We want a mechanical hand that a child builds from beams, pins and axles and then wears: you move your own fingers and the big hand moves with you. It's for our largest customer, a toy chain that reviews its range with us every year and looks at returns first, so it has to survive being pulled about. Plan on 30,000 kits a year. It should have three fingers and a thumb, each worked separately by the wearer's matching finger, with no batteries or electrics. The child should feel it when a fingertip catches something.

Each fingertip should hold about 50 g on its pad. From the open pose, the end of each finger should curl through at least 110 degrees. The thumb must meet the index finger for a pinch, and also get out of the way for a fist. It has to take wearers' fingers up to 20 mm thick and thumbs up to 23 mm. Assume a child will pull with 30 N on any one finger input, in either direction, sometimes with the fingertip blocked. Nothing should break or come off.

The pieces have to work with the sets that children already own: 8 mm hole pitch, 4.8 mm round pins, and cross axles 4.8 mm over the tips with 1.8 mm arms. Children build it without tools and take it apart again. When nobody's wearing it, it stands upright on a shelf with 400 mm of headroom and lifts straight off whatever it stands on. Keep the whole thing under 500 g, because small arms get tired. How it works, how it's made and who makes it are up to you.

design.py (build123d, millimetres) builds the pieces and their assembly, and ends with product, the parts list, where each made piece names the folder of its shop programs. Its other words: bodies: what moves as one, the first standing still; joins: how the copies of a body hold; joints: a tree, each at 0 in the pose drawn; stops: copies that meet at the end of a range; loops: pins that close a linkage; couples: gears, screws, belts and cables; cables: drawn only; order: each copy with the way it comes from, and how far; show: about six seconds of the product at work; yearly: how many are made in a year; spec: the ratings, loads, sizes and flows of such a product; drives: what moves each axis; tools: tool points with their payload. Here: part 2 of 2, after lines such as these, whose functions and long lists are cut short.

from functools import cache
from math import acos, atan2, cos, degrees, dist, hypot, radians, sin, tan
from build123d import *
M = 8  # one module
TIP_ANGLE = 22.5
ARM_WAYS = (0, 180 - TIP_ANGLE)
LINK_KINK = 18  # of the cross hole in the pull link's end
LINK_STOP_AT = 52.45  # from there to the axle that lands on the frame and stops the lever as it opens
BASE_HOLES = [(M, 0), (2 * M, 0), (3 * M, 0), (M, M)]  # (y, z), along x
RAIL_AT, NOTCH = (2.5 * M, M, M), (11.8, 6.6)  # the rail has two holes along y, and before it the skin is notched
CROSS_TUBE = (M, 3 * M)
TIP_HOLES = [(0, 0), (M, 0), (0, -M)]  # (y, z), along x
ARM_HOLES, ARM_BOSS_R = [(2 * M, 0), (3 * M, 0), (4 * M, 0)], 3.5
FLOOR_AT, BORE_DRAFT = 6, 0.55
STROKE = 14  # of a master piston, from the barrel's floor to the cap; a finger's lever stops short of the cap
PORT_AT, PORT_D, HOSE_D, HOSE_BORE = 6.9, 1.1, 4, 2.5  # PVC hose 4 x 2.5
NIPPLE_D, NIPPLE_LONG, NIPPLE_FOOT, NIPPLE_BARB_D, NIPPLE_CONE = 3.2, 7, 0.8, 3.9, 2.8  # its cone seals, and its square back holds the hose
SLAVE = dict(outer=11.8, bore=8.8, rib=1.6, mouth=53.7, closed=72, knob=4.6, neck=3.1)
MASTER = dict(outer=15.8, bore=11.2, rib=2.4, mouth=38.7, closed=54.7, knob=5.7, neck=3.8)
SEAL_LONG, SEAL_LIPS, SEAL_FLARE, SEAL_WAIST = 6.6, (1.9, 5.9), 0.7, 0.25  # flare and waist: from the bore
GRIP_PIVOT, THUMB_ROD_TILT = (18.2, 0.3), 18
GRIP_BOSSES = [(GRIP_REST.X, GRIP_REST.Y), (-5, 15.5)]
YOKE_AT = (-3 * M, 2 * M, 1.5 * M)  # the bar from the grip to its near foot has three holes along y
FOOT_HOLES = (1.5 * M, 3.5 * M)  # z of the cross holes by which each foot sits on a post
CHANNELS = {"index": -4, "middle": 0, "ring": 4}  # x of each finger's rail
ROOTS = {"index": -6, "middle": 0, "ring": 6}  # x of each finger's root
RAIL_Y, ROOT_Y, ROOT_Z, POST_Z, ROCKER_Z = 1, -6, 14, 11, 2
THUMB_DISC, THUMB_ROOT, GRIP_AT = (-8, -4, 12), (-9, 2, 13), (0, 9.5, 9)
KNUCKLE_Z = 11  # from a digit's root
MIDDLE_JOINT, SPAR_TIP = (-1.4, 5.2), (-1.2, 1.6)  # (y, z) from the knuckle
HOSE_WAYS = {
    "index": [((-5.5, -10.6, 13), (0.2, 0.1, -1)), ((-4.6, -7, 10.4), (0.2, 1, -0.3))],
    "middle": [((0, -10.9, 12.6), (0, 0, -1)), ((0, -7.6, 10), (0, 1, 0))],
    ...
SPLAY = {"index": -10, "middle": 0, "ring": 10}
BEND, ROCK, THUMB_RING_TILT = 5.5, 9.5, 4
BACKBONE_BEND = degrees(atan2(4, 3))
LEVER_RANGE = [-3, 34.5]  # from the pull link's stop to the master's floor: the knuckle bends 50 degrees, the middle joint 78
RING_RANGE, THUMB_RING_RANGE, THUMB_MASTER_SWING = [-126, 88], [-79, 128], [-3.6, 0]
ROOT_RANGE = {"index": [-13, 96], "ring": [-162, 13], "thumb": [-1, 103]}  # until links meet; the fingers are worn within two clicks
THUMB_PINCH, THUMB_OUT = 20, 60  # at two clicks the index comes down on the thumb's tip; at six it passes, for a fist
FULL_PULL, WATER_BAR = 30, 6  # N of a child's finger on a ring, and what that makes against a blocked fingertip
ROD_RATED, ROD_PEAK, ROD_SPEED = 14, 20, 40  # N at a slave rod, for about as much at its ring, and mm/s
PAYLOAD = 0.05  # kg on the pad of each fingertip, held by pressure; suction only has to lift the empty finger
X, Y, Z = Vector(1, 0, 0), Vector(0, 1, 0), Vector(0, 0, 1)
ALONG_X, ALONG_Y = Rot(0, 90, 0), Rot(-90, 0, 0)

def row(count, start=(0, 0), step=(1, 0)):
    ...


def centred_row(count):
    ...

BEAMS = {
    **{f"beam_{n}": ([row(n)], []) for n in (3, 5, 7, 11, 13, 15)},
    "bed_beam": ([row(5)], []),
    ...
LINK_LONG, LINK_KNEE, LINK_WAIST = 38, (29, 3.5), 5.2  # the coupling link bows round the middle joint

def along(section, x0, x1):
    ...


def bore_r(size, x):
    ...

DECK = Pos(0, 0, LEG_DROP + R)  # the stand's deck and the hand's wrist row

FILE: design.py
WATER_RATIO = (bore_r(MASTER, FLOOR_AT + SEAL_LIPS[0] + STROKE / 2) / bore_r(SLAVE, FLOOR_AT + SEAL_LIPS[0] + STROKE)) ** 2


def polar(r, angle):
    """(y, z) at an angle from +z toward +y."""
    return Vector(0, r * sin(radians(angle)), r * cos(radians(angle)))


def bearing(v):
    return degrees(atan2(v.Y, v.Z))


def elbow(a, ra, b, rb, side):
    """Where a link of ra from a meets a link of rb from b."""
    d = (b - a).length
    return a + polar(ra, bearing(b - a) + side * degrees(acos((ra * ra + d * d - rb * rb) / (2 * ra * d))))


def mm(at):
    return Vector(*at) * M


def tipped(at, angle):
    """A frame at that point whose z leans toward +y."""
    return Pos(at) * Rot(-angle, 0, 0)


def spot(frame, at=(0, 0, 0)):
    return (frame * Pos(mm(at))).position


def heading(frame, way):
    return (frame * Pos(way)).position - frame.position


# ---------------------------------------------------------------- the kit
COLOURS = {"Purple": "#6a35a8 plastic", "Teal": "#14b4c6 plastic", "White": "#f1f1f1 plastic", "Black": "#222324 plastic", "Grey": "#a9adb1 plastic", "Blue": "#1f62c8 plastic", "Tan": "#e2c27a plastic", "Red": "#d8232a plastic", "Clear": "#00b0c8 translucent plastic"}


def seats(points, axis=Z, kind="round"):
    return [(Vector(*p), axis, kind) for p in points]


def legs(*modules, start=-M / 2):
    return [(Vector(start + k * M, 0, 0), X, kind) for k, kind in enumerate(modules)]


def fairing_seats(side):
    return seats([CROSS_TUBE]) + seats([(0, y, side * z) for y, z in BASE_HOLES], X) + seats([(RAIL_AT[0] + x, M, side * M) for x, _ in centred_row(2)], Y)


# Where each piece takes a pin or axle.
SEATS = {
    **{kind: seats({p for run in runs for p in run} - set(crosses)) + seats(crosses, kind="cross") for kind, (runs, crosses) in BEAMS.items()},
    **{f"{size}_fairing_{hand}": fairing_seats(side) for size in ("long", "short") for hand, side in (("right", 1), ("left", -1))},
    **{f"tip_fairing_{hand}": seats([(0, -side * y, z) for y, z in TIP_HOLES], X) for hand, side in (("right", 1), ("left", -1))},
    **{f"{size}_barrel": seats([(0, 0)]) for size in ("slave", "master")},
    **{f"{kind}_disc": seats([(0, 0), *ARM_HOLES]) for kind in ("finger", "thumb")},
    "socket_disc": seats(ARM_HOLES),
    "deck_frame": seats([(x, y) for x in (-2 * M, 2 * M) for y in (-M, 0, M)], X),
    "rack": seats([(-3 * M, 0), (3 * M, 0)]) + seats([(-2 * M, 0), (2 * M, 0)], Y, "cross"),
    "thin_plate": seats(row(2), kind="cross"),
    "quarter_plate": seats([(0, 0)], kind="cross"),
    "coupling_link": seats([(0, 0)], kind="cross"),
    **dict.fromkeys(("spacer", "bush"), seats([(0, 0)], kind="cross")),
    "cross_block": seats(row(2, (M, 0))) + seats([(0, 0)], Y, "cross"),
    "side_block": seats([(-M, 0), (M, 0)], Y, "cross"),
    "twin_block": seats([(0, -M / 2), (0, M / 2)]) + seats([(M, 0)], Y, "cross"),
    "angle_connector": [(X.rotate(Axis.Z, way) * M, X.rotate(Axis.Z, way), "cross") for way in ARM_WAYS],
    "eye_pin": seats([(0, 0)]),
    "rod_eye": seats([(0, 0)]),
    "pin_block": seats([(-M, 0), (M, 0)]) + seats([(0, 0)], Y),
    "pin_joiner": seats([(-M / 2, 0), (M / 2, 0)], X),
    "axle_joiner": seats([(0, 0)], X, "cross"),
    **dict.fromkeys(("ring", "thumb_ring"), seats([(0, -0.75 * M), (0, 0.75 * M)], Y, "cross")),
    "grip_front": seats([(*GRIP_PIVOT, M)] + [(*p, M / 2) for p in GRIP_BOSSES]) + seats([Vector(YOKE_AT) + p for p in centred_row(3)], Y)
    + seats([(k * 5 * M, YOKE_AT[1], z) for k in (-1, 1) for z in FOOT_HOLES], X, "cross"),
    "grip_back": seats([(*GRIP_PIVOT, -M)] + [(*p, -M / 2) for p in GRIP_BOSSES]),
}
# Where each pin or axle has a leg, module by module.
LEGS = {
    "pin_2": legs("lip", "lip"),
    "pin_3": legs("lip", "shank", "lip"),
    "pivot_pin": legs("lip", "smooth", "lip"),
    "axle_pin": legs("axle", "lip"),
    "long_axle_pin": legs("axle", "shank", "lip"),
    **{f"axle_{n}": legs(*["axle"] * n, start=(1 - n) * M / 2) for n in (2, 3, 4, 5, 7)},
    "eye_pin": legs("lip", start=M),
    "pin_block": [(Vector(x, y, 0), Y, "lip") for x in (-M, M) for y in (-M, M)],
}
# A lip snaps behind its hole, the ribs of a long pin grip its middle beam, and crush ribs grip an axle.
FITS = {("lip", "round"): "snap", ("shank", "round"): "press", ("axle", "cross"): "press"}
PLACES, BODIES, SOCKETS, PLUGS, JOINS = {}, {}, [], [], []
JOINTS, STOPS, LOOPS, COUPLES, DRIVES, HOSES, FINGERTIPS, FLOWS = [], [], [], [], [], [], [], {}


def shape_of(name):
    return name.split(" ", 1)[1].replace(" ", "_").replace("-", "_")


class Copy:
    """One piece of the kit in its place."""

    def __init__(self, name, place, body):
        PLACES.setdefault(name, []).append(place)
        self.name, self.place, self.body, self.shape = f"{name}-{len(PLACES[name])}", place, body, shape_of(name)
        BODIES.setdefault(body, []).append(self.name)
        self.seats, self.legs = ([((place * Pos(p)).position, heading(place, axis), kind, self) for p, axis, kind in table.get(self.shape, [])] for table in (SEATS, LEGS))
        SOCKETS.extend(self.seats)
        PLUGS.extend(self.legs)

    def layer(self, way):
        """How early it goes onto a stack that grows along that way."""
        if not self.seats:
            return min(p.dot(way) for p, *_ in self.legs) + 0.05 * M
        return min(p.dot(way) for p, *_ in self.seats)


class Site:
    """Puts pieces on the grid of one frame."""

    def __init__(self, frame, body):
        self.frame, self.body = frame, body

    def put(self, name, at, along, holes):
        return Copy(name, self.frame * Plane(mm(at), x_dir=along, z_dir=holes).location, self.body)

    def pin(self, name, first, way):
        """first: the module that takes its short end, or its cross end."""
        return self.axle(name, Vector(*first) + way / 2, way)

    def axle(self, name, middle, way):
        return self.put(name, middle, way, Y if abs(way.Z) > 0.5 else Z)

    def go(self, way, *things, travel=30):
        """A step for each thing: a copy, a list of copies that go in together, or a group."""
        steps = []
        for thing in things:
            names = ["@" + thing["group"]] if isinstance(thing, dict) else [c.name for c in (thing if isinstance(thing, list) else [thing])]
            steps += [thing] * isinstance(thing, dict) + [{"put": names, "from": heading(self.frame, way), "travel": travel}]
        return steps

    def stack(self, way, copies, travel=30):
        """Layer on layer: each layer's beams, then the pins that start in it."""
        layers = {}
        for c in copies:
            layers.setdefault((round(c.layer(heading(self.frame, way)), 1), not c.seats), []).append(c)
        return [step for (_, pins), same in sorted(layers.items()) for step in self.go(way, *([same] if pins else same), travel=travel)]

    def hinge(self, name, on, at, axis=X, **more):
        JOINTS.append({"name": name, "type": "hinge", "on": on, "moves": self.body, "at": spot(self.frame, at), "axis": heading(self.frame, axis), **more})

    def loop(self, other, at, axis=X):
        LOOPS.append({"between": [self.body, other], "at": spot(self.frame, at), "axis": heading(self.frame, axis)})


def group(name, steps):
    return {"group": name, "steps": [{"put": steps[0]["put"]}, *steps[1:]] if "put" in steps[0] else steps}


SIDES = ((-1, "left"), (1, "right"))


def cylinder(name, kind, frame, base, eye, pin_way, on, free_end=False):
    """Barrel, cap, piston with its seal, and rod eye, between two pins."""
    size, long = {"slave": SLAVE, "master": MASTER}[kind], (eye - base).length
    place = frame * Plane(base, x_dir=eye - base, z_dir=pin_way).location
    fixed, moving = Site(place, f"{name} {kind} barrel"), Site(place, f"{name} {kind} rod")
    nose = FLOOR_AT + long - size["closed"]
    tube = Copy(f"Clear {kind} barrel", place, fixed.body)
    lid = Copy(f"Clear {kind} cap", place * Plane((size["mouth"], 0, 0), x_dir=Y, z_dir=-X).location, fixed.body)
    piston = Copy(f"Black {kind} piston", place * Pos(nose, 0, 0), moving.body)
    cup = Copy(f"Black {kind} seal", place * Pos(nose, 0, 0) * ALONG_X, moving.body)
    head = Copy("Black rod eye", place * Pos(long, 0, 0) * Rot(0, 0, 180), moving.body)
    JOINS.extend([[lid.name, tube.name, "snap"], [cup.name, piston.name, "snap"], [head.name, piston.name, "weld"]])
    swing, slide = ({"range": THUMB_MASTER_SWING}, {"range": [-STROKE, 0]}) if free_end else ({}, {})
    if kind == "master":
        joint, shut = (f"{name} master", -STROKE) if free_end else (f"{name} lever", LEVER_RANGE[1])
        STOPS.append({"joint": joint, "at": shut, "between": [cup.name, tube.name]})
    if free_end:
        STOPS.append({"joint": f"{name} master", "at": 0, "between": [piston.name, lid.name]})
        STOPS.append({"joint": f"{name} master swing", "at": 0, "between": [tube.name, "Black grip front-1"]})
    fixed.hinge(f"{name} {kind} swing", on, (0, 0, 0), Z, **swing)
    JOINTS.append({"name": f"{name} {kind}", "type": "slide", "on": fixed.body, "moves": moving.body, "at": head.place.position, "axis": heading(place, X), "holds_by": [cup.name, tube.name], **slide})
    plunger = group(f"{name} {kind} piston", moving.go(-X, piston, cup, travel=10))
    unit = group(f"{name} {kind} cylinder", fixed.go(X, tube, plunger, lid, head, travel=60))
    hose_end, inlet = ((place * Pos(PORT_AT, size["outer"] / 2 + y, 0)).position for y in (NIPPLE_FOOT + 0.2, NIPPLE_LONG - 1))
    face = moving.body, (place * Pos(nose, 0, 0)).position, heading(place, -X)
    FLOWS.setdefault(kind, {"of": "water", "bar": WATER_BAR, "in": inlet, "out": (place * Pos(FLOOR_AT + 0.5, 0, 0)).position, "bore": 0.8})
    if kind == "slave":
        DRIVES.append({"joint": f"{name} slave", "by": [tube.name, piston.name], "rated": ROD_RATED, "peak": ROD_PEAK, "speed": ROD_SPEED})
    way_out = [(place * Pos(PORT_AT, size["bore"] / 2 - 1, 0)).position] * (kind == "master") + [hose_end, inlet]
    return unit, moving, (face, *((fixed.body, at, heading(place, Y)) for at in way_out))


def fingertip(name, frame, body, thumb=False):
    """frame: at the twin block's holes."""
    s = Site(frame, body)
    twin = s.put("Teal twin block", (0, 0, 0), -Y, Z)
    if thumb:
        steps = s.go(Z, twin, [s.pin("Black pin 2", (k / 2, 0, 0), Z) for k, _ in SIDES])
    else:
        steps = s.go(-Z, twin, [s.pin("Black long axle pin", (k / 2, 0, -1), Z) for k, _ in SIDES])
    steps += s.go(Z, *[s.put(f"Teal tip fairing {hand}", (k / 2, 0, 1), Z, -Y) for k, hand in SIDES])
    steps += s.go(X, s.axle("Grey axle 3", (0, -1, 0), X))
    for k, _ in SIDES:
        steps += s.go(k * X, s.put("Teal side block", (k, -1, 1), Z, Y))
    steps += s.go(-Y, *[s.put("White quarter plate", (k / 4, -1, 2), Z, -X) for k, _ in SIDES])
    steps += s.go(X, s.axle("Grey axle 3", (0, -1, 2), X))
    if thumb:
        steps += s.go(-Z, [s.pin("Black axle pin", (k / 2, 1, 0), Z) for k, _ in SIDES])
    FINGERTIPS.append((f"White quarter plate-{len(PLACES['White quarter plate'])}", spot(frame, (0, -0.5, 4))))
    return group(f"{name} tip", steps)


def outer_segment(name, frame, body):
    """frame: at the middle joint."""
    s, tip = Site(frame, body), Site(frame * tipped(mm((0, -1, 3)), TIP_ANGLE), body)
    left, right = (s.put(f"Teal short fairing {hand}", (k / 2, 1, 1), Z, X) for k, hand in SIDES)
    steps = s.go(X, left, s.pin("Black pin 2", (-0.5, -2, 2), X), right)
    steps += s.go(Z, [s.pin("Blue axle pin", (k / 2, -1, 2), -Z) for k, _ in SIDES], *[tip.put("Teal angle connector", (k / 2, 0, 0), Z, -X) for k, _ in SIDES])
    steps += tip.go(Z, fingertip(name, tip.frame * Pos(mm((0, 0, 2))), body))
    steps += s.go(Y, [s.pin("Black pin 2", (1.5 * k, 0, 3), Y) for k, _ in SIDES], [s.put("Teal cross block", (1.5 * k, 1, 1), Z, Y) for k, _ in SIDES])
    steps += s.go(-Z, [s.put("Purple eye pin", (1.5 * k, 0, 0), Z, X) for k, _ in SIDES])
    return group(f"{name} outer segment", steps)


def segment_half(name, s, size, k, hand):
    """A purple fairing with the cross blocks for the knuckle and for the rod."""
    steps = s.go(-Z, s.put(f"Purple {size} fairing {hand}", (k, 0, -1), Z, X), s.pin("Blue axle pin", (k, -1, -2), Z), s.put("Purple cross block", (k, -1, -2), -Y, X))
    steps += s.go(Y, [s.pin("Black pin 2", (2 * k, -1, z), Y) for z in (1, 2)], s.put("Purple cross block", (2 * k, 0, 0), Z, Y))
    return group(f"{name} {hand} half", steps)

def digit(name, frame, body, thumb=False):
    """frame: at the corner of the root brackets. Gives the group, and the slave's piston face and nipple."""
    bend, knuckle = 0 if thumb else BEND, mm((0, 0, KNUCKLE_Z))
    root, first = Site(frame, body), Site(frame * tipped(knuckle, bend), f"{name} first segment")
    eye = spot(tipped(knuckle, bend), (0, -2, -2))
    slave, rod, port = cylinder(name, "slave", frame, mm((0, -2, 0)), eye, X, body)
    first.hinge(f"{name} knuckle", body, (0, 0, 0), -X)
    first.loop(rod.body, (0, -2, -2))
    brackets = [root.put("Purple angle 3x5", (k, 0, 0), Z, X) for k, _ in SIDES]
    pins = [root.pin("Blue pin 3", (-1, y, z), X) for y, z in ([(0, 0), (-1, 0), (0, 1), (0, 4)] if thumb else [(0, 1), (0, 3), (0, 4)])]
    steps = root.go(X, brackets[0], pins + [root.pin("Tan pivot pin", (-1, -2, 0), X)])
    if thumb:
        steps += root.go(X, root.put("Purple cross block", (0, 1, 0), -Y, X), root.put("Purple beam 11", (0, 0, 1), Z, X), slave, brackets[1])
    else:
        steps += root.go(X, root.put("Purple pin block", (0, 0, 1), Z, Y), root.put("Purple spar", (0, 0, 3), Z, X), slave, brackets[1])
        # crossed four-bar: the link runs from the spar's tip to the axle under the outer segment
        joint, spar_tip = spot(tipped(knuckle, bend), (0, *MIDDLE_JOINT)), knuckle + mm((0, *SPAR_TIP))
        end = elbow(joint, hypot(M, M), spar_tip, LINK_LONG, -1)
        link = Site(frame * tipped(spar_tip, bearing(end - spar_tip)), f"{name} link")
        outer = Site(frame * tipped(joint, bearing(end - joint) - 45), f"{name} outer segment")
        steps += link.go(X, link.axle("Red axle 2", (0, 0, 0), X))
        for k, part in ((-1, "Purple coupling link"), (1, "Purple spacer")):
            steps += link.go(k * X, link.put(part, (0.75 * k, 0, 0), Z, -X))
        link.hinge(f"{name} link", body, (0, 0, 0))
        outer.hinge(f"{name} middle joint", first.body, (0, 0, 0), -X)
        outer.loop(link.body, (0, 1, 1))
    back = first.put("Teal beam 5" if thumb else "Teal backbone", (0, -3, -2), Z, -X)
    steps += first.go(-Y, back)
    steps += first.go(-X, [first.pin("Blue pin 3" if thumb else "Black pin 3", (-1, -3, -2), X), first.pin("Blue pin 3", (-1, -3, 0), X), first.pin("Tan pivot pin", (-1, -2, -2), X)])
    for k, hand in SIDES:
        steps += first.go(k * X, segment_half(name, first, "short" if thumb else "long", k, hand))
    steps += first.go(Y, [first.put("Purple bush", (k, 0, 0), Z, X) for k, _ in SIDES])
    steps += first.go(-X, first.axle("Grey axle 5", (0, 0, 0), X), travel=45)
    if thumb:
        tip = Site(first.frame * tipped(mm((0, -1, 2)), TIP_ANGLE), first.body)
        steps += first.go(Z, [first.pin("Black pin 2", (k, -2, -1), Z) for k, _ in SIDES], first.put("Purple thumb core", (0, -1, 0), -Y, Z), travel=40)
        steps += first.go(Z, [first.pin("Blue axle pin", (k / 2, -1, 1), -Z) for k, _ in SIDES], *[tip.put("Purple angle connector", (k / 2, 0, 0), Z, -X) for k, _ in SIDES])
        steps += tip.go(Z, fingertip(name, tip.frame * Pos(mm((0, -1, 1))), first.body, True))
    else:
        bent = Site(first.frame * tipped(mm((0, *MIDDLE_JOINT)), BACKBONE_BEND), first.body)
        steps += first.go(Z, [bent.put("Purple spacer", (0.75 * k, 0, 0), Z, X) for k, _ in SIDES])
        steps += outer.go(Z, outer_segment(name, outer.frame, outer.body))
        steps += outer.go(-X, [bent.axle("Black axle 4", (0, 0, 0), X), outer.axle("Grey axle 4", (0, 1, 1), X)], travel=40)
    return group(name, steps), port


def ring(name, frame, on, turn):
    """frame: on the ring's axle, which lies along y; the ring stands out along x."""
    s = Site(frame, f"{name} ring")
    s.hinge(f"{name} ring", on, (0, 0, 0), Y, range=turn, holds_by="hand")  # the finger in it sets it; empty, the thumb's ring hangs down
    return s, s.put("Black thumb ring" if name == "thumb" else "Black ring", (0, 0, 0), X, Z), s.axle("Red axle 2", (0, 0, 0), Y)


def channel(name):
    """One finger's rail with ring lever, pull link, rocker and master cylinder."""
    s = Site(DECK * Pos(mm((CHANNELS[name], 0, 0))), "frame")
    foot, pivot = mm((0, RAIL_Y, ROCKER_Z)), mm((0, RAIL_Y, ROOT_Z))
    rocker = Site(s.frame * tipped(foot, ROCK - 90), f"{name} rocker")
    tail, eye = (foot + polar(n * M, ROCK - 90) for n in (3, 4))
    reach = polar(3 * M, 0) + polar(8 * M, -LINK_KINK)
    head = elbow(pivot, 2 * M, tail, reach.length, 1)
    lever = Site(s.frame * tipped(pivot, bearing(head - pivot) + 90), f"{name} lever")
    link = Site(s.frame * tipped(tail, bearing(head - tail) - bearing(reach)), f"{name} pull link")
    master, rod, port = cylinder(name, "master", s.frame, mm((0, -3, POST_Z)), eye, -X, "frame")
    copies = [s.put("Purple beam 15", (0, RAIL_Y, 0), Z, X), s.pin("Blue pin 3", (-1, RAIL_Y, POST_Z), X), s.pin("Tan pivot pin", (-1, -3, POST_Z), X)]
    brackets = [s.put("Purple angle 3x5", (k, RAIL_Y, POST_Z), -Y, X) for k, _ in SIDES]
    for (k, _), bracket in zip(SIDES, brackets):
        copies += [bracket, rocker.put("Purple beam 5", (k, 0, 0), Z, X)]
        copies += [link.put("Purple thin plate", (0.75 * k, 0, 2), Z, X), lever.put("Black angle 2x4", (k, 1, 0), -Y, -X)]
    copies += [rocker.pin("Tan pivot pin", (-1, 0, z), X) for z in (0, 4)]
    copies += [link.put("Purple side block", (0, 0, 1), Z, Y), link.axle("Grey axle 3", (0, 0, 0), X), *[link.axle("Red axle 2", (0, 0, z), X) for z in (2, 3)]]
    bar = link.put("Purple pull link", (0, 0, 3), polar(1, -LINK_KINK), -X)
    copies += [bar]
    # both ends of this axle land on the master's brackets, so that the frame, not the cap, takes a pull on the ring
    stop = Site(bar.place, link.body).axle("Grey axle 3", (LINK_STOP_AT / M, 0, 0), Z)
    STOPS.append({"joint": f"{name} lever", "at": LEVER_RANGE[0], "between": [stop.name, brackets[0].name]})
    copies += [lever.pin("Tan pivot pin", (-1, 0, 0), X), lever.axle("Grey axle 3", (0, -2, 0), X), *[lever.pin("Blue pin 3", (-1, 1, z), X) for z in (0, 1)]]
    copies += [lever.put("Black angle 3x5", (0, 1, 4), -Z, X)]
    lever.hinge(f"{name} lever", "frame", (0, 0, 0), -X, range=LEVER_RANGE, holds_by="hand", **({"after": {"thumb root": THUMB_OUT}} if name == "index" else {}))
    link.hinge(f"{name} pull link", rocker.body, (0, 0, 0))
    rocker.hinge(f"{name} rocker", "frame", (0, 0, 0), -X)
    lever.loop(link.body, (0, -2, 0))
    rocker.loop(rod.body, (0, 0, 4))
    hoop, loop, axle = ring(name, Plane(spot(lever.frame, (0, 3, 4)), x_dir=Y, z_dir=Z).location, lever.body, RING_RANGE)
    return copies, master, hoop.go(X, loop) + hoop.go(Y, axle, travel=16), port, (bar, stop)


def lower_frame(channels):
    """Rails and all that is pinned across them, stacked from the thumb's side."""
    s = Site(DECK, "frame")
    copies = [c for parts, *_ in channels.values() for c in parts]
    copies += [s.pin("Blue pin 3", (x, RAIL_Y, z), X) for x, z in ((-5, 9), (-2, 9), (2, 9), (-3, 10), (1, 10), (-4, 0), (-1, 0), (2, 0))]
    copies += [s.pin("Black pin 2", (4, RAIL_Y, 10), X)]
    for k, _ in SIDES:
        copies += [s.put("Purple angle 2x4", (3 * k, RAIL_Y, 1), -Y, X), s.put("Purple pin joiner", (1.5 * k, RAIL_Y, 0), X, Y), s.pin("Black pin 2", (3.5 * k - 0.5, RAIL_Y, 1), X)]
        copies += [s.put("Purple beam 7", (2 * k, RAIL_Y, 4), Z, X), s.put("Purple pin block", (2 * k, -1, POST_Z), Y, Z)]
        # a post for each end of the palm grip
        copies += [s.put("Purple beam 5", (5 * k, RAIL_Y, 4), Z, X), s.put("Purple double-bent", (6 * k, RAIL_Y, 3), Z, -X)]
        copies += [s.pin("Blue pin 3", (5 * k - 1, RAIL_Y, z), X) for z in (4, 8)]
    steps = s.stack(X, copies)
    for parts, master, _, _, (bar, stop) in channels.values():  # each master goes on with its rail, and each stop after its link
        for first, after, thing in ((parts[0], 0, master), (bar, 1, stop)):
            at = next(i for i, step in enumerate(steps) if step.get("put") == [first.name]) + after
            steps[at:at] = s.go(X, thing)
    return steps + [step for _, _, hoop, *_ in channels.values() for step in hoop]


def bridge():
    """The cross beams over the knuckles, with the three click discs."""
    s = Site(DECK, "frame")
    sockets = {"thumb": s.put("Purple socket disc", THUMB_DISC, X, Z)}
    low = [sockets["thumb"], s.put("Purple beam 3", (4, -4, 12), X, Z), *[s.put("Purple beam 13", (-6, y, 13), X, Z) for y in (-4, -2)]]
    # two pin blocks and an eye above them brace the middle finger's root
    low += [s.put("Purple pin block", (0, y, ROOT_Z), X, Y) for y in (-4, -2)] + [s.pin("Blue pin 3", (0, -4, ROOT_Z + 1), -Z)]
    eye = s.put("Purple eye pin", (0, -4, ROOT_Z + 1), -Y, Z)
    for k, _ in SIDES:
        low += [s.put("Purple angle 3x5", (6 * k, -4, 11), Y, k * Z), s.put("Purple beam 11", (6 * k, -2, 12), Y, Z), s.put("Purple beam 5", (2 * k, -4, 12), Y, Z)]
        low += [s.pin("Blue pin 3", (k * x, y, 13), -Z) for x, y in ((5, -4), (6, -2))]
        low += [s.pin("Blue pin 2", (6 * k, -4, 11), Z), s.pin("Black pin 2", (6 * k, 0, 11), Z), s.pin("Black pin 2", (2 * k, -4, 12), Z)]
        low += [s.put("Purple eye pin", (k * x, -4, ROOT_Z), -Z, Y) for x in (3, 6)] + [s.put("Purple beam 3", (k, -4, ROOT_Z + 1), Y, Z)]
        # a tie keeps the front beam from rolling under the outer finger
        low += [s.put("Black beam 3", (4 * k, -4, ROOT_Z), Y, Z), s.pin("Black pin 3", (4 * k, -4, ROOT_Z), -Z), s.pin("Black pin 2", (4 * k, -2, 13), Z)]
    steps = s.stack(-Z, [eye, *low])
    at = next(i for i, step in enumerate(steps) if step["put"] == [sockets["thumb"].name])  # the whole disc goes on where its socket would
    steps[at:at + 1] = s.go(-Z, click_disc("thumb", "thumb", THUMB_DISC, Y, Z, sockets["thumb"]))
    steps += s.go(-Z, [s.pin(name, (2 * k, y, POST_Z), Z) for name, y in (("Blue pin 3", -2), ("Black pin 2", 0)) for k, _ in SIDES])
    steps += s.go(-Y, [s.pin("Black pin 2", (k, -4, ROOT_Z), -Y) for k, _ in SIDES] + [s.pin("Black pin 3", (3 * k, -4, ROOT_Z), -Y) for k, _ in SIDES])
    discs = []
    for name, k in (("index", -1), ("ring", 1)):
        root = (ROOTS[name], ROOT_Y + 1, ROOT_Z)
        sockets[name] = s.put("Purple socket disc", root, -k * X, -Y)
        discs.append(click_disc(name, "finger", root, heading(Rot(0, SPLAY[name], 0), Z), -Y, sockets[name]))
    steps += s.go(-Y, s.put("Purple t-beam", (0, ROOT_Y + 1, ROOT_Z), Z, -Y), *discs)
    return group("bridge", steps), sockets


def guard():
    """The white hoop over the master cylinders."""
    s = Site(DECK, "frame")
    copies = [s.put("White axle joiner", (0, y, z), X, Y) for y, z in ((ROOT_Y, 9), (-2, 1))] + [s.axle("Grey axle 7", (0, ROOT_Y, 9), X)]
    for k, _ in SIDES:
        copies += [s.put("White double-bent", (2 * k, ROOT_Y, 9), -Z, X), s.put("White rack", (3 * k, ROOT_Y, 11), Z, -Y)]
    loose = copies.pop(1)
    return s.go(-Y, group("guard", s.stack(X, copies, 60)), loose, travel=40) + s.go(-X, s.axle("Grey axle 7", (0, -2, 1), X), travel=70)


def palm_grip():
    """The grip across the palm, with the thumb's master cylinder in it. At each end two pins in shear carry it on a post."""
    s, g = Site(DECK, "frame"), Site(DECK * Plane(mm(GRIP_AT), x_dir=X, z_dir=-Y).location, "frame")
    base = Vector(*GRIP_PIVOT)
    eye = base + Vector(-MASTER["closed"] - STROKE, 0).rotate(Axis.Z, THUMB_ROD_TILT)
    steps, straps = s.go(-Z, g.put("Black grip front", (0, 0, 0), X, Z), [s.pin("Blue pin 3", (x, 8, POST_Z), -Z) for x in (-3, -2)]), []
    for k, _ in SIDES:
        steps += s.go(k * X, [s.pin("Black long axle pin", (5 * k, y, POST_Z), k * X) for y in (6, 8)], s.put("Black pin block", (6 * k, 7, POST_Z), Y, X))
        pins = [s.pin(name, (6 * k, y, POST_Z), k * X) for name, y in (("Black pin 2", 4), ("Blue axle pin", 5))]
        straps += s.go(k * X, pins, s.put("Purple beam 5", (7 * k, 4, POST_Z), Y, X), travel=12)
    steps += s.go(-Z, s.put("Black angle 3x5", (-6, 8, 10), X, -Z), s.put("Black short fairing left", (-1, 8, 9), -Z, Y), travel=60)
    steps += s.go(Z, s.pin("Blue pin 3", (-6, 7, 12), -Z))
    pins = [g.pin("Black pin 2", (x / M, y / M, 0.5), -Z) for x, y in GRIP_BOSSES] + [g.pin("Tan pivot pin", base / M + Z, -Z)]
    master, rod, port = cylinder("thumb", "master", g.frame, base, eye, Z, "frame", True)
    steps += g.go(-Z, pins, master, g.put("Black grip back", (0, 0, 0), X, Z))
    hoop, loop, axle = ring("thumb", g.frame * Pos(eye) * Rot(0, 0, THUMB_RING_TILT) * Plane((0, 0, 0), x_dir=-X, z_dir=Y).location, rod.body, THUMB_RING_RANGE)
    steps += hoop.go(X, loop) + hoop.go(Y, axle, travel=16)
    return s.go(-Z, group("palm grip", steps)) + straps, port


def click_disc(name, kind, at, along, axis, socket):
    """Both halves come ready joined, as the hooks don't let go; the child only pins their arms."""
    s = Site(DECK, f"{name} spar")
    top = s.put(f"Purple {kind} disc", at, along, axis)
    JOINS.append([top.name, socket.name, "snap"])
    s.hinge(f"{name} root", "frame", at, axis, range=ROOT_RANGE[name], holds_by=[top.name, socket.name])
    return group(f"{name} click disc", s.go(axis, socket, top))


def thumb_arm():
    """The thumb on its disc: an angle beam, and two thin plates out to the thumb's cross block."""
    x, y, z = THUMB_DISC
    s = Site(DECK, "thumb spar")
    thumb, port = digit("thumb", DECK * Pos(mm(THUMB_ROOT)) * Rot(0, 0, -90), s.body, True)
    steps = s.go(Z, [s.pin("Black pin 2", (x, y + n, z), Z) for n in (2, 4)], s.put("Purple angle 2x4", (x, y + 2, z + 1), Y, -Z))
    steps += s.go(-X, thumb) + s.go(Z, [s.axle("Red axle 2", (x, y + n, z + 1), Z) for n in (5, 6)])
    for k in (1, -1):
        steps += s.go(k * Z, s.put("Purple thin plate", (x, y + 5, z + 1 + 0.75 * k), Y, Z), travel=12)
    return steps, port


def long_finger(name, socket):
    frame = DECK * Pos(mm((ROOTS[name], ROOT_Y, ROOT_Z))) * Rot(0, SPLAY[name], 0)
    s = Site(frame, f"{name} spar" if socket else "frame")
    finger, port = digit(name, frame, s.body)
    # on a click disc the lower pin is a king pin: it turns in an eye on the bridge, and takes the pull of the grip
    pins = [s.pin("Tan pivot pin", (0, 0, 0), Y) if socket else s.pin("Black pin 2", (0, 1, 0), -Y), s.pin("Black pin 2", (0, 1, 2), -Y)]
    return s.go(-Y, pins, finger), port


def stand():
    s = Site(DECK, "frame")
    copies, beds = [s.put("Black deck frame", (0, -2, 0), X, Z)], []
    for k, _ in SIDES:
        beds += [s.put("Black bed beam", (3 * k, -4, 0), Y, X)]
        copies += [s.put("Black bent beam", (5 * k, -7.6, -4.8), (0, 0.6, 0.8), -X), s.put("Black bent beam", (5 * k, 8.6, -4.8), (0, -0.6, 0.8), X)]
        copies += [s.put("Black angle 3x5", (4 * k, 0, 0), -Y, -X), s.put("Black angle 2x4", (4 * k, 2, 0), Y, X), s.put("Black saddle", (5 * k, 0, 1), -Z, X)]
        copies += [s.pin("Blue pin 3", (4 * k - 1, y, 0), X) for y in (-4, -3)] + [s.pin("Blue pin 2", (4.5 * k - 0.5, 4, 0), X), s.pin("Grey axle pin", (5 * k, 3, 0), -k * X)]
        copies += [s.pin("Black pin 2", (4.5 * k - 0.5, y, z), X) for y in (0, 2) for z in (0, 1)] + [s.pin("Blue pin 2", (2.5 * k - 0.5, y, 0), X) for y in (-2, -1)]
    return s.stack(X, copies + beds), beds


BODIES["frame"] = []
ORDER, beds = stand()
channels = {name: channel(name) for name in CHANNELS}
top, sockets = bridge()
hand = Site(DECK, "frame")
grip_steps, thumb_port = palm_grip()
build = lower_frame(channels) + hand.go(Z, top, travel=45) + grip_steps + guard()
for digit_name in (*CHANNELS, "thumb"):
    more, slave_port = thumb_arm() if digit_name == "thumb" else long_finger(digit_name, sockets.get(digit_name))
    build += more
    master_port = thumb_port if digit_name == "thumb" else channels[digit_name][3]
    route = [("frame" if k else f"{digit_name} slave barrel", spot(DECK, at), way) for k, (at, way) in enumerate(HOSE_WAYS[digit_name])]
    water = [*slave_port, *route, *((body, at, -way) for body, at, way in master_port[::-1])]
    HOSES += [{"d": HOSE_D, "finish": COLOURS["Clear"], "through": water[1:-2]}, {"d": PORT_D / 2, "finish": "clear", "through": water}]
    COUPLES.append({"follows": f"{digit_name} slave", "drive": f"{digit_name} master", "ratio": -WATER_RATIO, "cable": True})
ORDER = [{"put": ORDER[0]["put"]}, *ORDER[1:], *hand.go(Z, group("hand", build), travel=40)]

# A pin or axle holds each piece of its own body that has a seat on it.
for point, axis, leg, plug in PLUGS:
    for seat, seat_axis, kind, holder in SOCKETS:
        if holder.body == plug.body and (leg, kind) in FITS and (seat - point).length < (0.55 * M if leg == "axle" else M / 3) and abs(axis.dot(seat_axis)) > 0.99:
            join = [holder.name, plug.name, FITS[leg, kind]]
            if join not in JOINS:
                JOINS.append(join)
# The hand lifts straight off its stand: it rests on beds and deck, and the ends of its outer rails stand in two sockets.
JOINS += [[f"Purple angle 2x4-{k + 1}", bed.name, "rests"] for k, bed in enumerate(beds)]


@cache
def piece(shape):
    return globals()[f"make_{shape}"]()


def copies_of(name):
    return [place * piece(shape_of(name)) for place in PLACES[name]]


def entry(name):
    shape = shape_of(name)
    if shape.endswith("seal"):
        return {"folder": shape, "material": material_of(shape), "finish": "black rubber"}
    springy = {"flexible": True} if shape in ("pin_3", "pivot_pin", "long_axle_pin") else {}  # only their slotted ends spring, to pass the middle hole
    return {"folder": shape, "material": material_of(shape), "finish": COLOURS[name.split()[0]], **springy}


def material_of(shape):
    if shape in LEGS:
        return "acetal (POM)" if shape[:-1] == "axle_" else "PA6"
    if shape in ("finger_disc", "thumb_disc"):  # their hooks spring
        return "acetal (POM)"
    if shape in ("ring", "thumb_ring"):  # its 3 mm cord bears the whole pull
        return "PA6-GF30"
    if shape.endswith(("piston", "rod_eye")):  # they slide, and the thumb's bears its ring's side load
        return "acetal (POM)"
    if shape.endswith("seal"):  # 50 Shore A, fitted with silicone grease
        return "rubber EPDM"
    return "PC" if shape.endswith(("barrel", "cap", "socket_disc")) else "ABS"


if __name__ == "__main__":
    assembly = Compound(children=[
        *copies_of("Black angle 2x4"),  # Black angle 2x4
        *copies_of("Black angle 3x5"),  # Black angle 3x5
        *copies_of("Black axle 4"),  # Black axle 4
        *copies_of("Black axle pin"),  # Black axle pin
        *copies_of("Black beam 3"),  # Black beam 3
        *copies_of("Black bed beam"),  # Black bed beam
        *copies_of("Black bent beam"),  # Black bent beam
        *copies_of("Black deck frame"),  # Black deck frame
        *copies_of("Black grip back"),  # Black grip back
        *copies_of("Black grip front"),  # Black grip front
        *copies_of("Black long axle pin"),  # Black long axle pin
        *copies_of("Black master piston"),  # Black master piston
        *copies_of("Black master seal"),  # Black master seal
        *copies_of("Black pin 2"),  # Black pin 2
        *copies_of("Black pin 3"),  # Black pin 3
        *copies_of("Black pin block"),  # Black pin block
        *copies_of("Black ring"),  # Black ring
        *copies_of("Black rod eye"),  # Black rod eye
        *copies_of("Black saddle"),  # Black saddle
        *copies_of("Black short fairing left"),  # Black short fairing left
        *copies_of("Black slave piston"),  # Black slave piston
        *copies_of("Black slave seal"),  # Black slave seal
        *copies_of("Black thumb ring"),  # Black thumb ring
        *copies_of("Blue axle pin"),  # Blue axle pin
        *copies_of("Blue pin 2"),  # Blue pin 2
        *copies_of("Blue pin 3"),  # Blue pin 3
        *copies_of("Clear master barrel"),  # Clear master barrel
        *copies_of("Clear master cap"),  # Clear master cap
        *copies_of("Clear slave barrel"),  # Clear slave barrel
        *copies_of("Clear slave cap"),  # Clear slave cap
        *copies_of("Grey axle 3"),  # Grey axle 3
        *copies_of("Grey axle 4"),  # Grey axle 4
        *copies_of("Grey axle 5"),  # Grey axle 5
        *copies_of("Grey axle 7"),  # Grey axle 7
        *copies_of("Grey axle pin"),  # Grey axle pin
        *copies_of("Purple angle 2x4"),  # Purple angle 2x4
        *copies_of("Purple angle 3x5"),  # Purple angle 3x5
        *copies_of("Purple angle connector"),  # Purple angle connector
        *copies_of("Purple beam 11"),  # Purple beam 11
        *copies_of("Purple beam 13"),  # Purple beam 13
        *copies_of("Purple beam 15"),  # Purple beam 15
        *copies_of("Purple beam 3"),  # Purple beam 3
        *copies_of("Purple beam 5"),  # Purple beam 5
        *copies_of("Purple beam 7"),  # Purple beam 7
        *copies_of("Purple bush"),  # Purple bush
        *copies_of("Purple coupling link"),  # Purple coupling link
        *copies_of("Purple cross block"),  # Purple cross block
        *copies_of("Purple double-bent"),  # Purple double-bent
        *copies_of("Purple eye pin"),  # Purple eye pin
        *copies_of("Purple finger disc"),  # Purple finger disc
        *copies_of("Purple long fairing left"),  # Purple long fairing left
        *copies_of("Purple long fairing right"),  # Purple long fairing right
        *copies_of("Purple pin block"),  # Purple pin block
        *copies_of("Purple pin joiner"),  # Purple pin joiner
        *copies_of("Purple pull link"),  # Purple pull link
        *copies_of("Purple short fairing left"),  # Purple short fairing left
        *copies_of("Purple short fairing right"),  # Purple short fairing right
        *copies_of("Purple side block"),  # Purple side block
        *copies_of("Purple socket disc"),  # Purple socket disc
        *copies_of("Purple spacer"),  # Purple spacer
        *copies_of("Purple spar"),  # Purple spar
        *copies_of("Purple t-beam"),  # Purple t-beam
        *copies_of("Purple thin plate"),  # Purple thin plate
        *copies_of("Purple thumb core"),  # Purple thumb core
        *copies_of("Purple thumb disc"),  # Purple thumb disc
        *copies_of("Red axle 2"),  # Red axle 2
        *copies_of("Tan pivot pin"),  # Tan pivot pin
        *copies_of("Teal angle connector"),  # Teal angle connector
        *copies_of("Teal backbone"),  # Teal backbone
        *copies_of("Teal beam 5"),  # Teal beam 5
        *copies_of("Teal cross block"),  # Teal cross block
        *copies_of("Teal short fairing left"),  # Teal short fairing left
        *copies_of("Teal short fairing right"),  # Teal short fairing right
        *copies_of("Teal side block"),  # Teal side block
        *copies_of("Teal tip fairing left"),  # Teal tip fairing left
        *copies_of("Teal tip fairing right"),  # Teal tip fairing right
        *copies_of("Teal twin block"),  # Teal twin block
        *copies_of("White axle joiner"),  # White axle joiner
        *copies_of("White double-bent"),  # White double-bent
        *copies_of("White quarter plate"),  # White quarter plate
        *copies_of("White rack"),  # White rack
    ])

FINGERS_OPEN = {f"{name} lever": 0 for name in CHANNELS}
PINCH = {"index lever": 11, "middle lever": 20, "ring lever": 29}  # the white pads of index and thumb close to a millimetre
product = {
    "name": "Wearable hydraulic building-block hand",
    "yearly": 30000,
    "pieces": {name: entry(name) for name in PLACES},
    "bodies": BODIES,
    "joins": JOINS,
    "joints": JOINTS,
    "stops": STOPS,
    "loops": LOOPS,
    "couples": COUPLES,
    "drives": DRIVES,
    "tools": [{"on": plate, "at": at, "payload_kg": PAYLOAD} for plate, at in FINGERTIPS],
    "cables": HOSES,
    # Each master gets its hose and is drawn full to its stop before it is built in. Last, the slave is filled
    # and pushed right in, and the hose goes on its nipple under water; a circuit is refilled at that end too.
    "order": ORDER,
    "show": [
        {"move": {"thumb root": THUMB_OUT}, "seconds": 0.7},
        *({"move": {f"{name} lever": LEVER_RANGE[1]}, "seconds": 0.5} for name in ("ring", "middle", "index")),
        {"move": FINGERS_OPEN, "seconds": 0.7},
        {"move": {"thumb master": -STROKE}, "seconds": 0.6},
        {"move": {"thumb master": -2.6, "thumb root": THUMB_PINCH}, "seconds": 0.6},
        {"move": PINCH, "seconds": 1},
        {"move": FINGERS_OPEN, "seconds": 0.7},
        {"move": {"thumb master": 0, "thumb root": 0}, "seconds": 0.4},
    ],
    "spec": {
        "grams": 355,
        "flows": list(FLOWS.values()),
        "loads": [{"in": f"{name}-{k + 1}", "bar": WATER_BAR} for name, places in PLACES.items() if name.endswith("barrel") for k in range(len(places))]
        + [{"joint": joint, "newtons": FULL_PULL} for joint in (*FINGERS_OPEN, "thumb master")],
        "work": [{"drive": "index lever", "by": "finger", "out": "index knuckle", "travel": 50, "newtons": ROD_RATED * 2 * M}],
    },
}
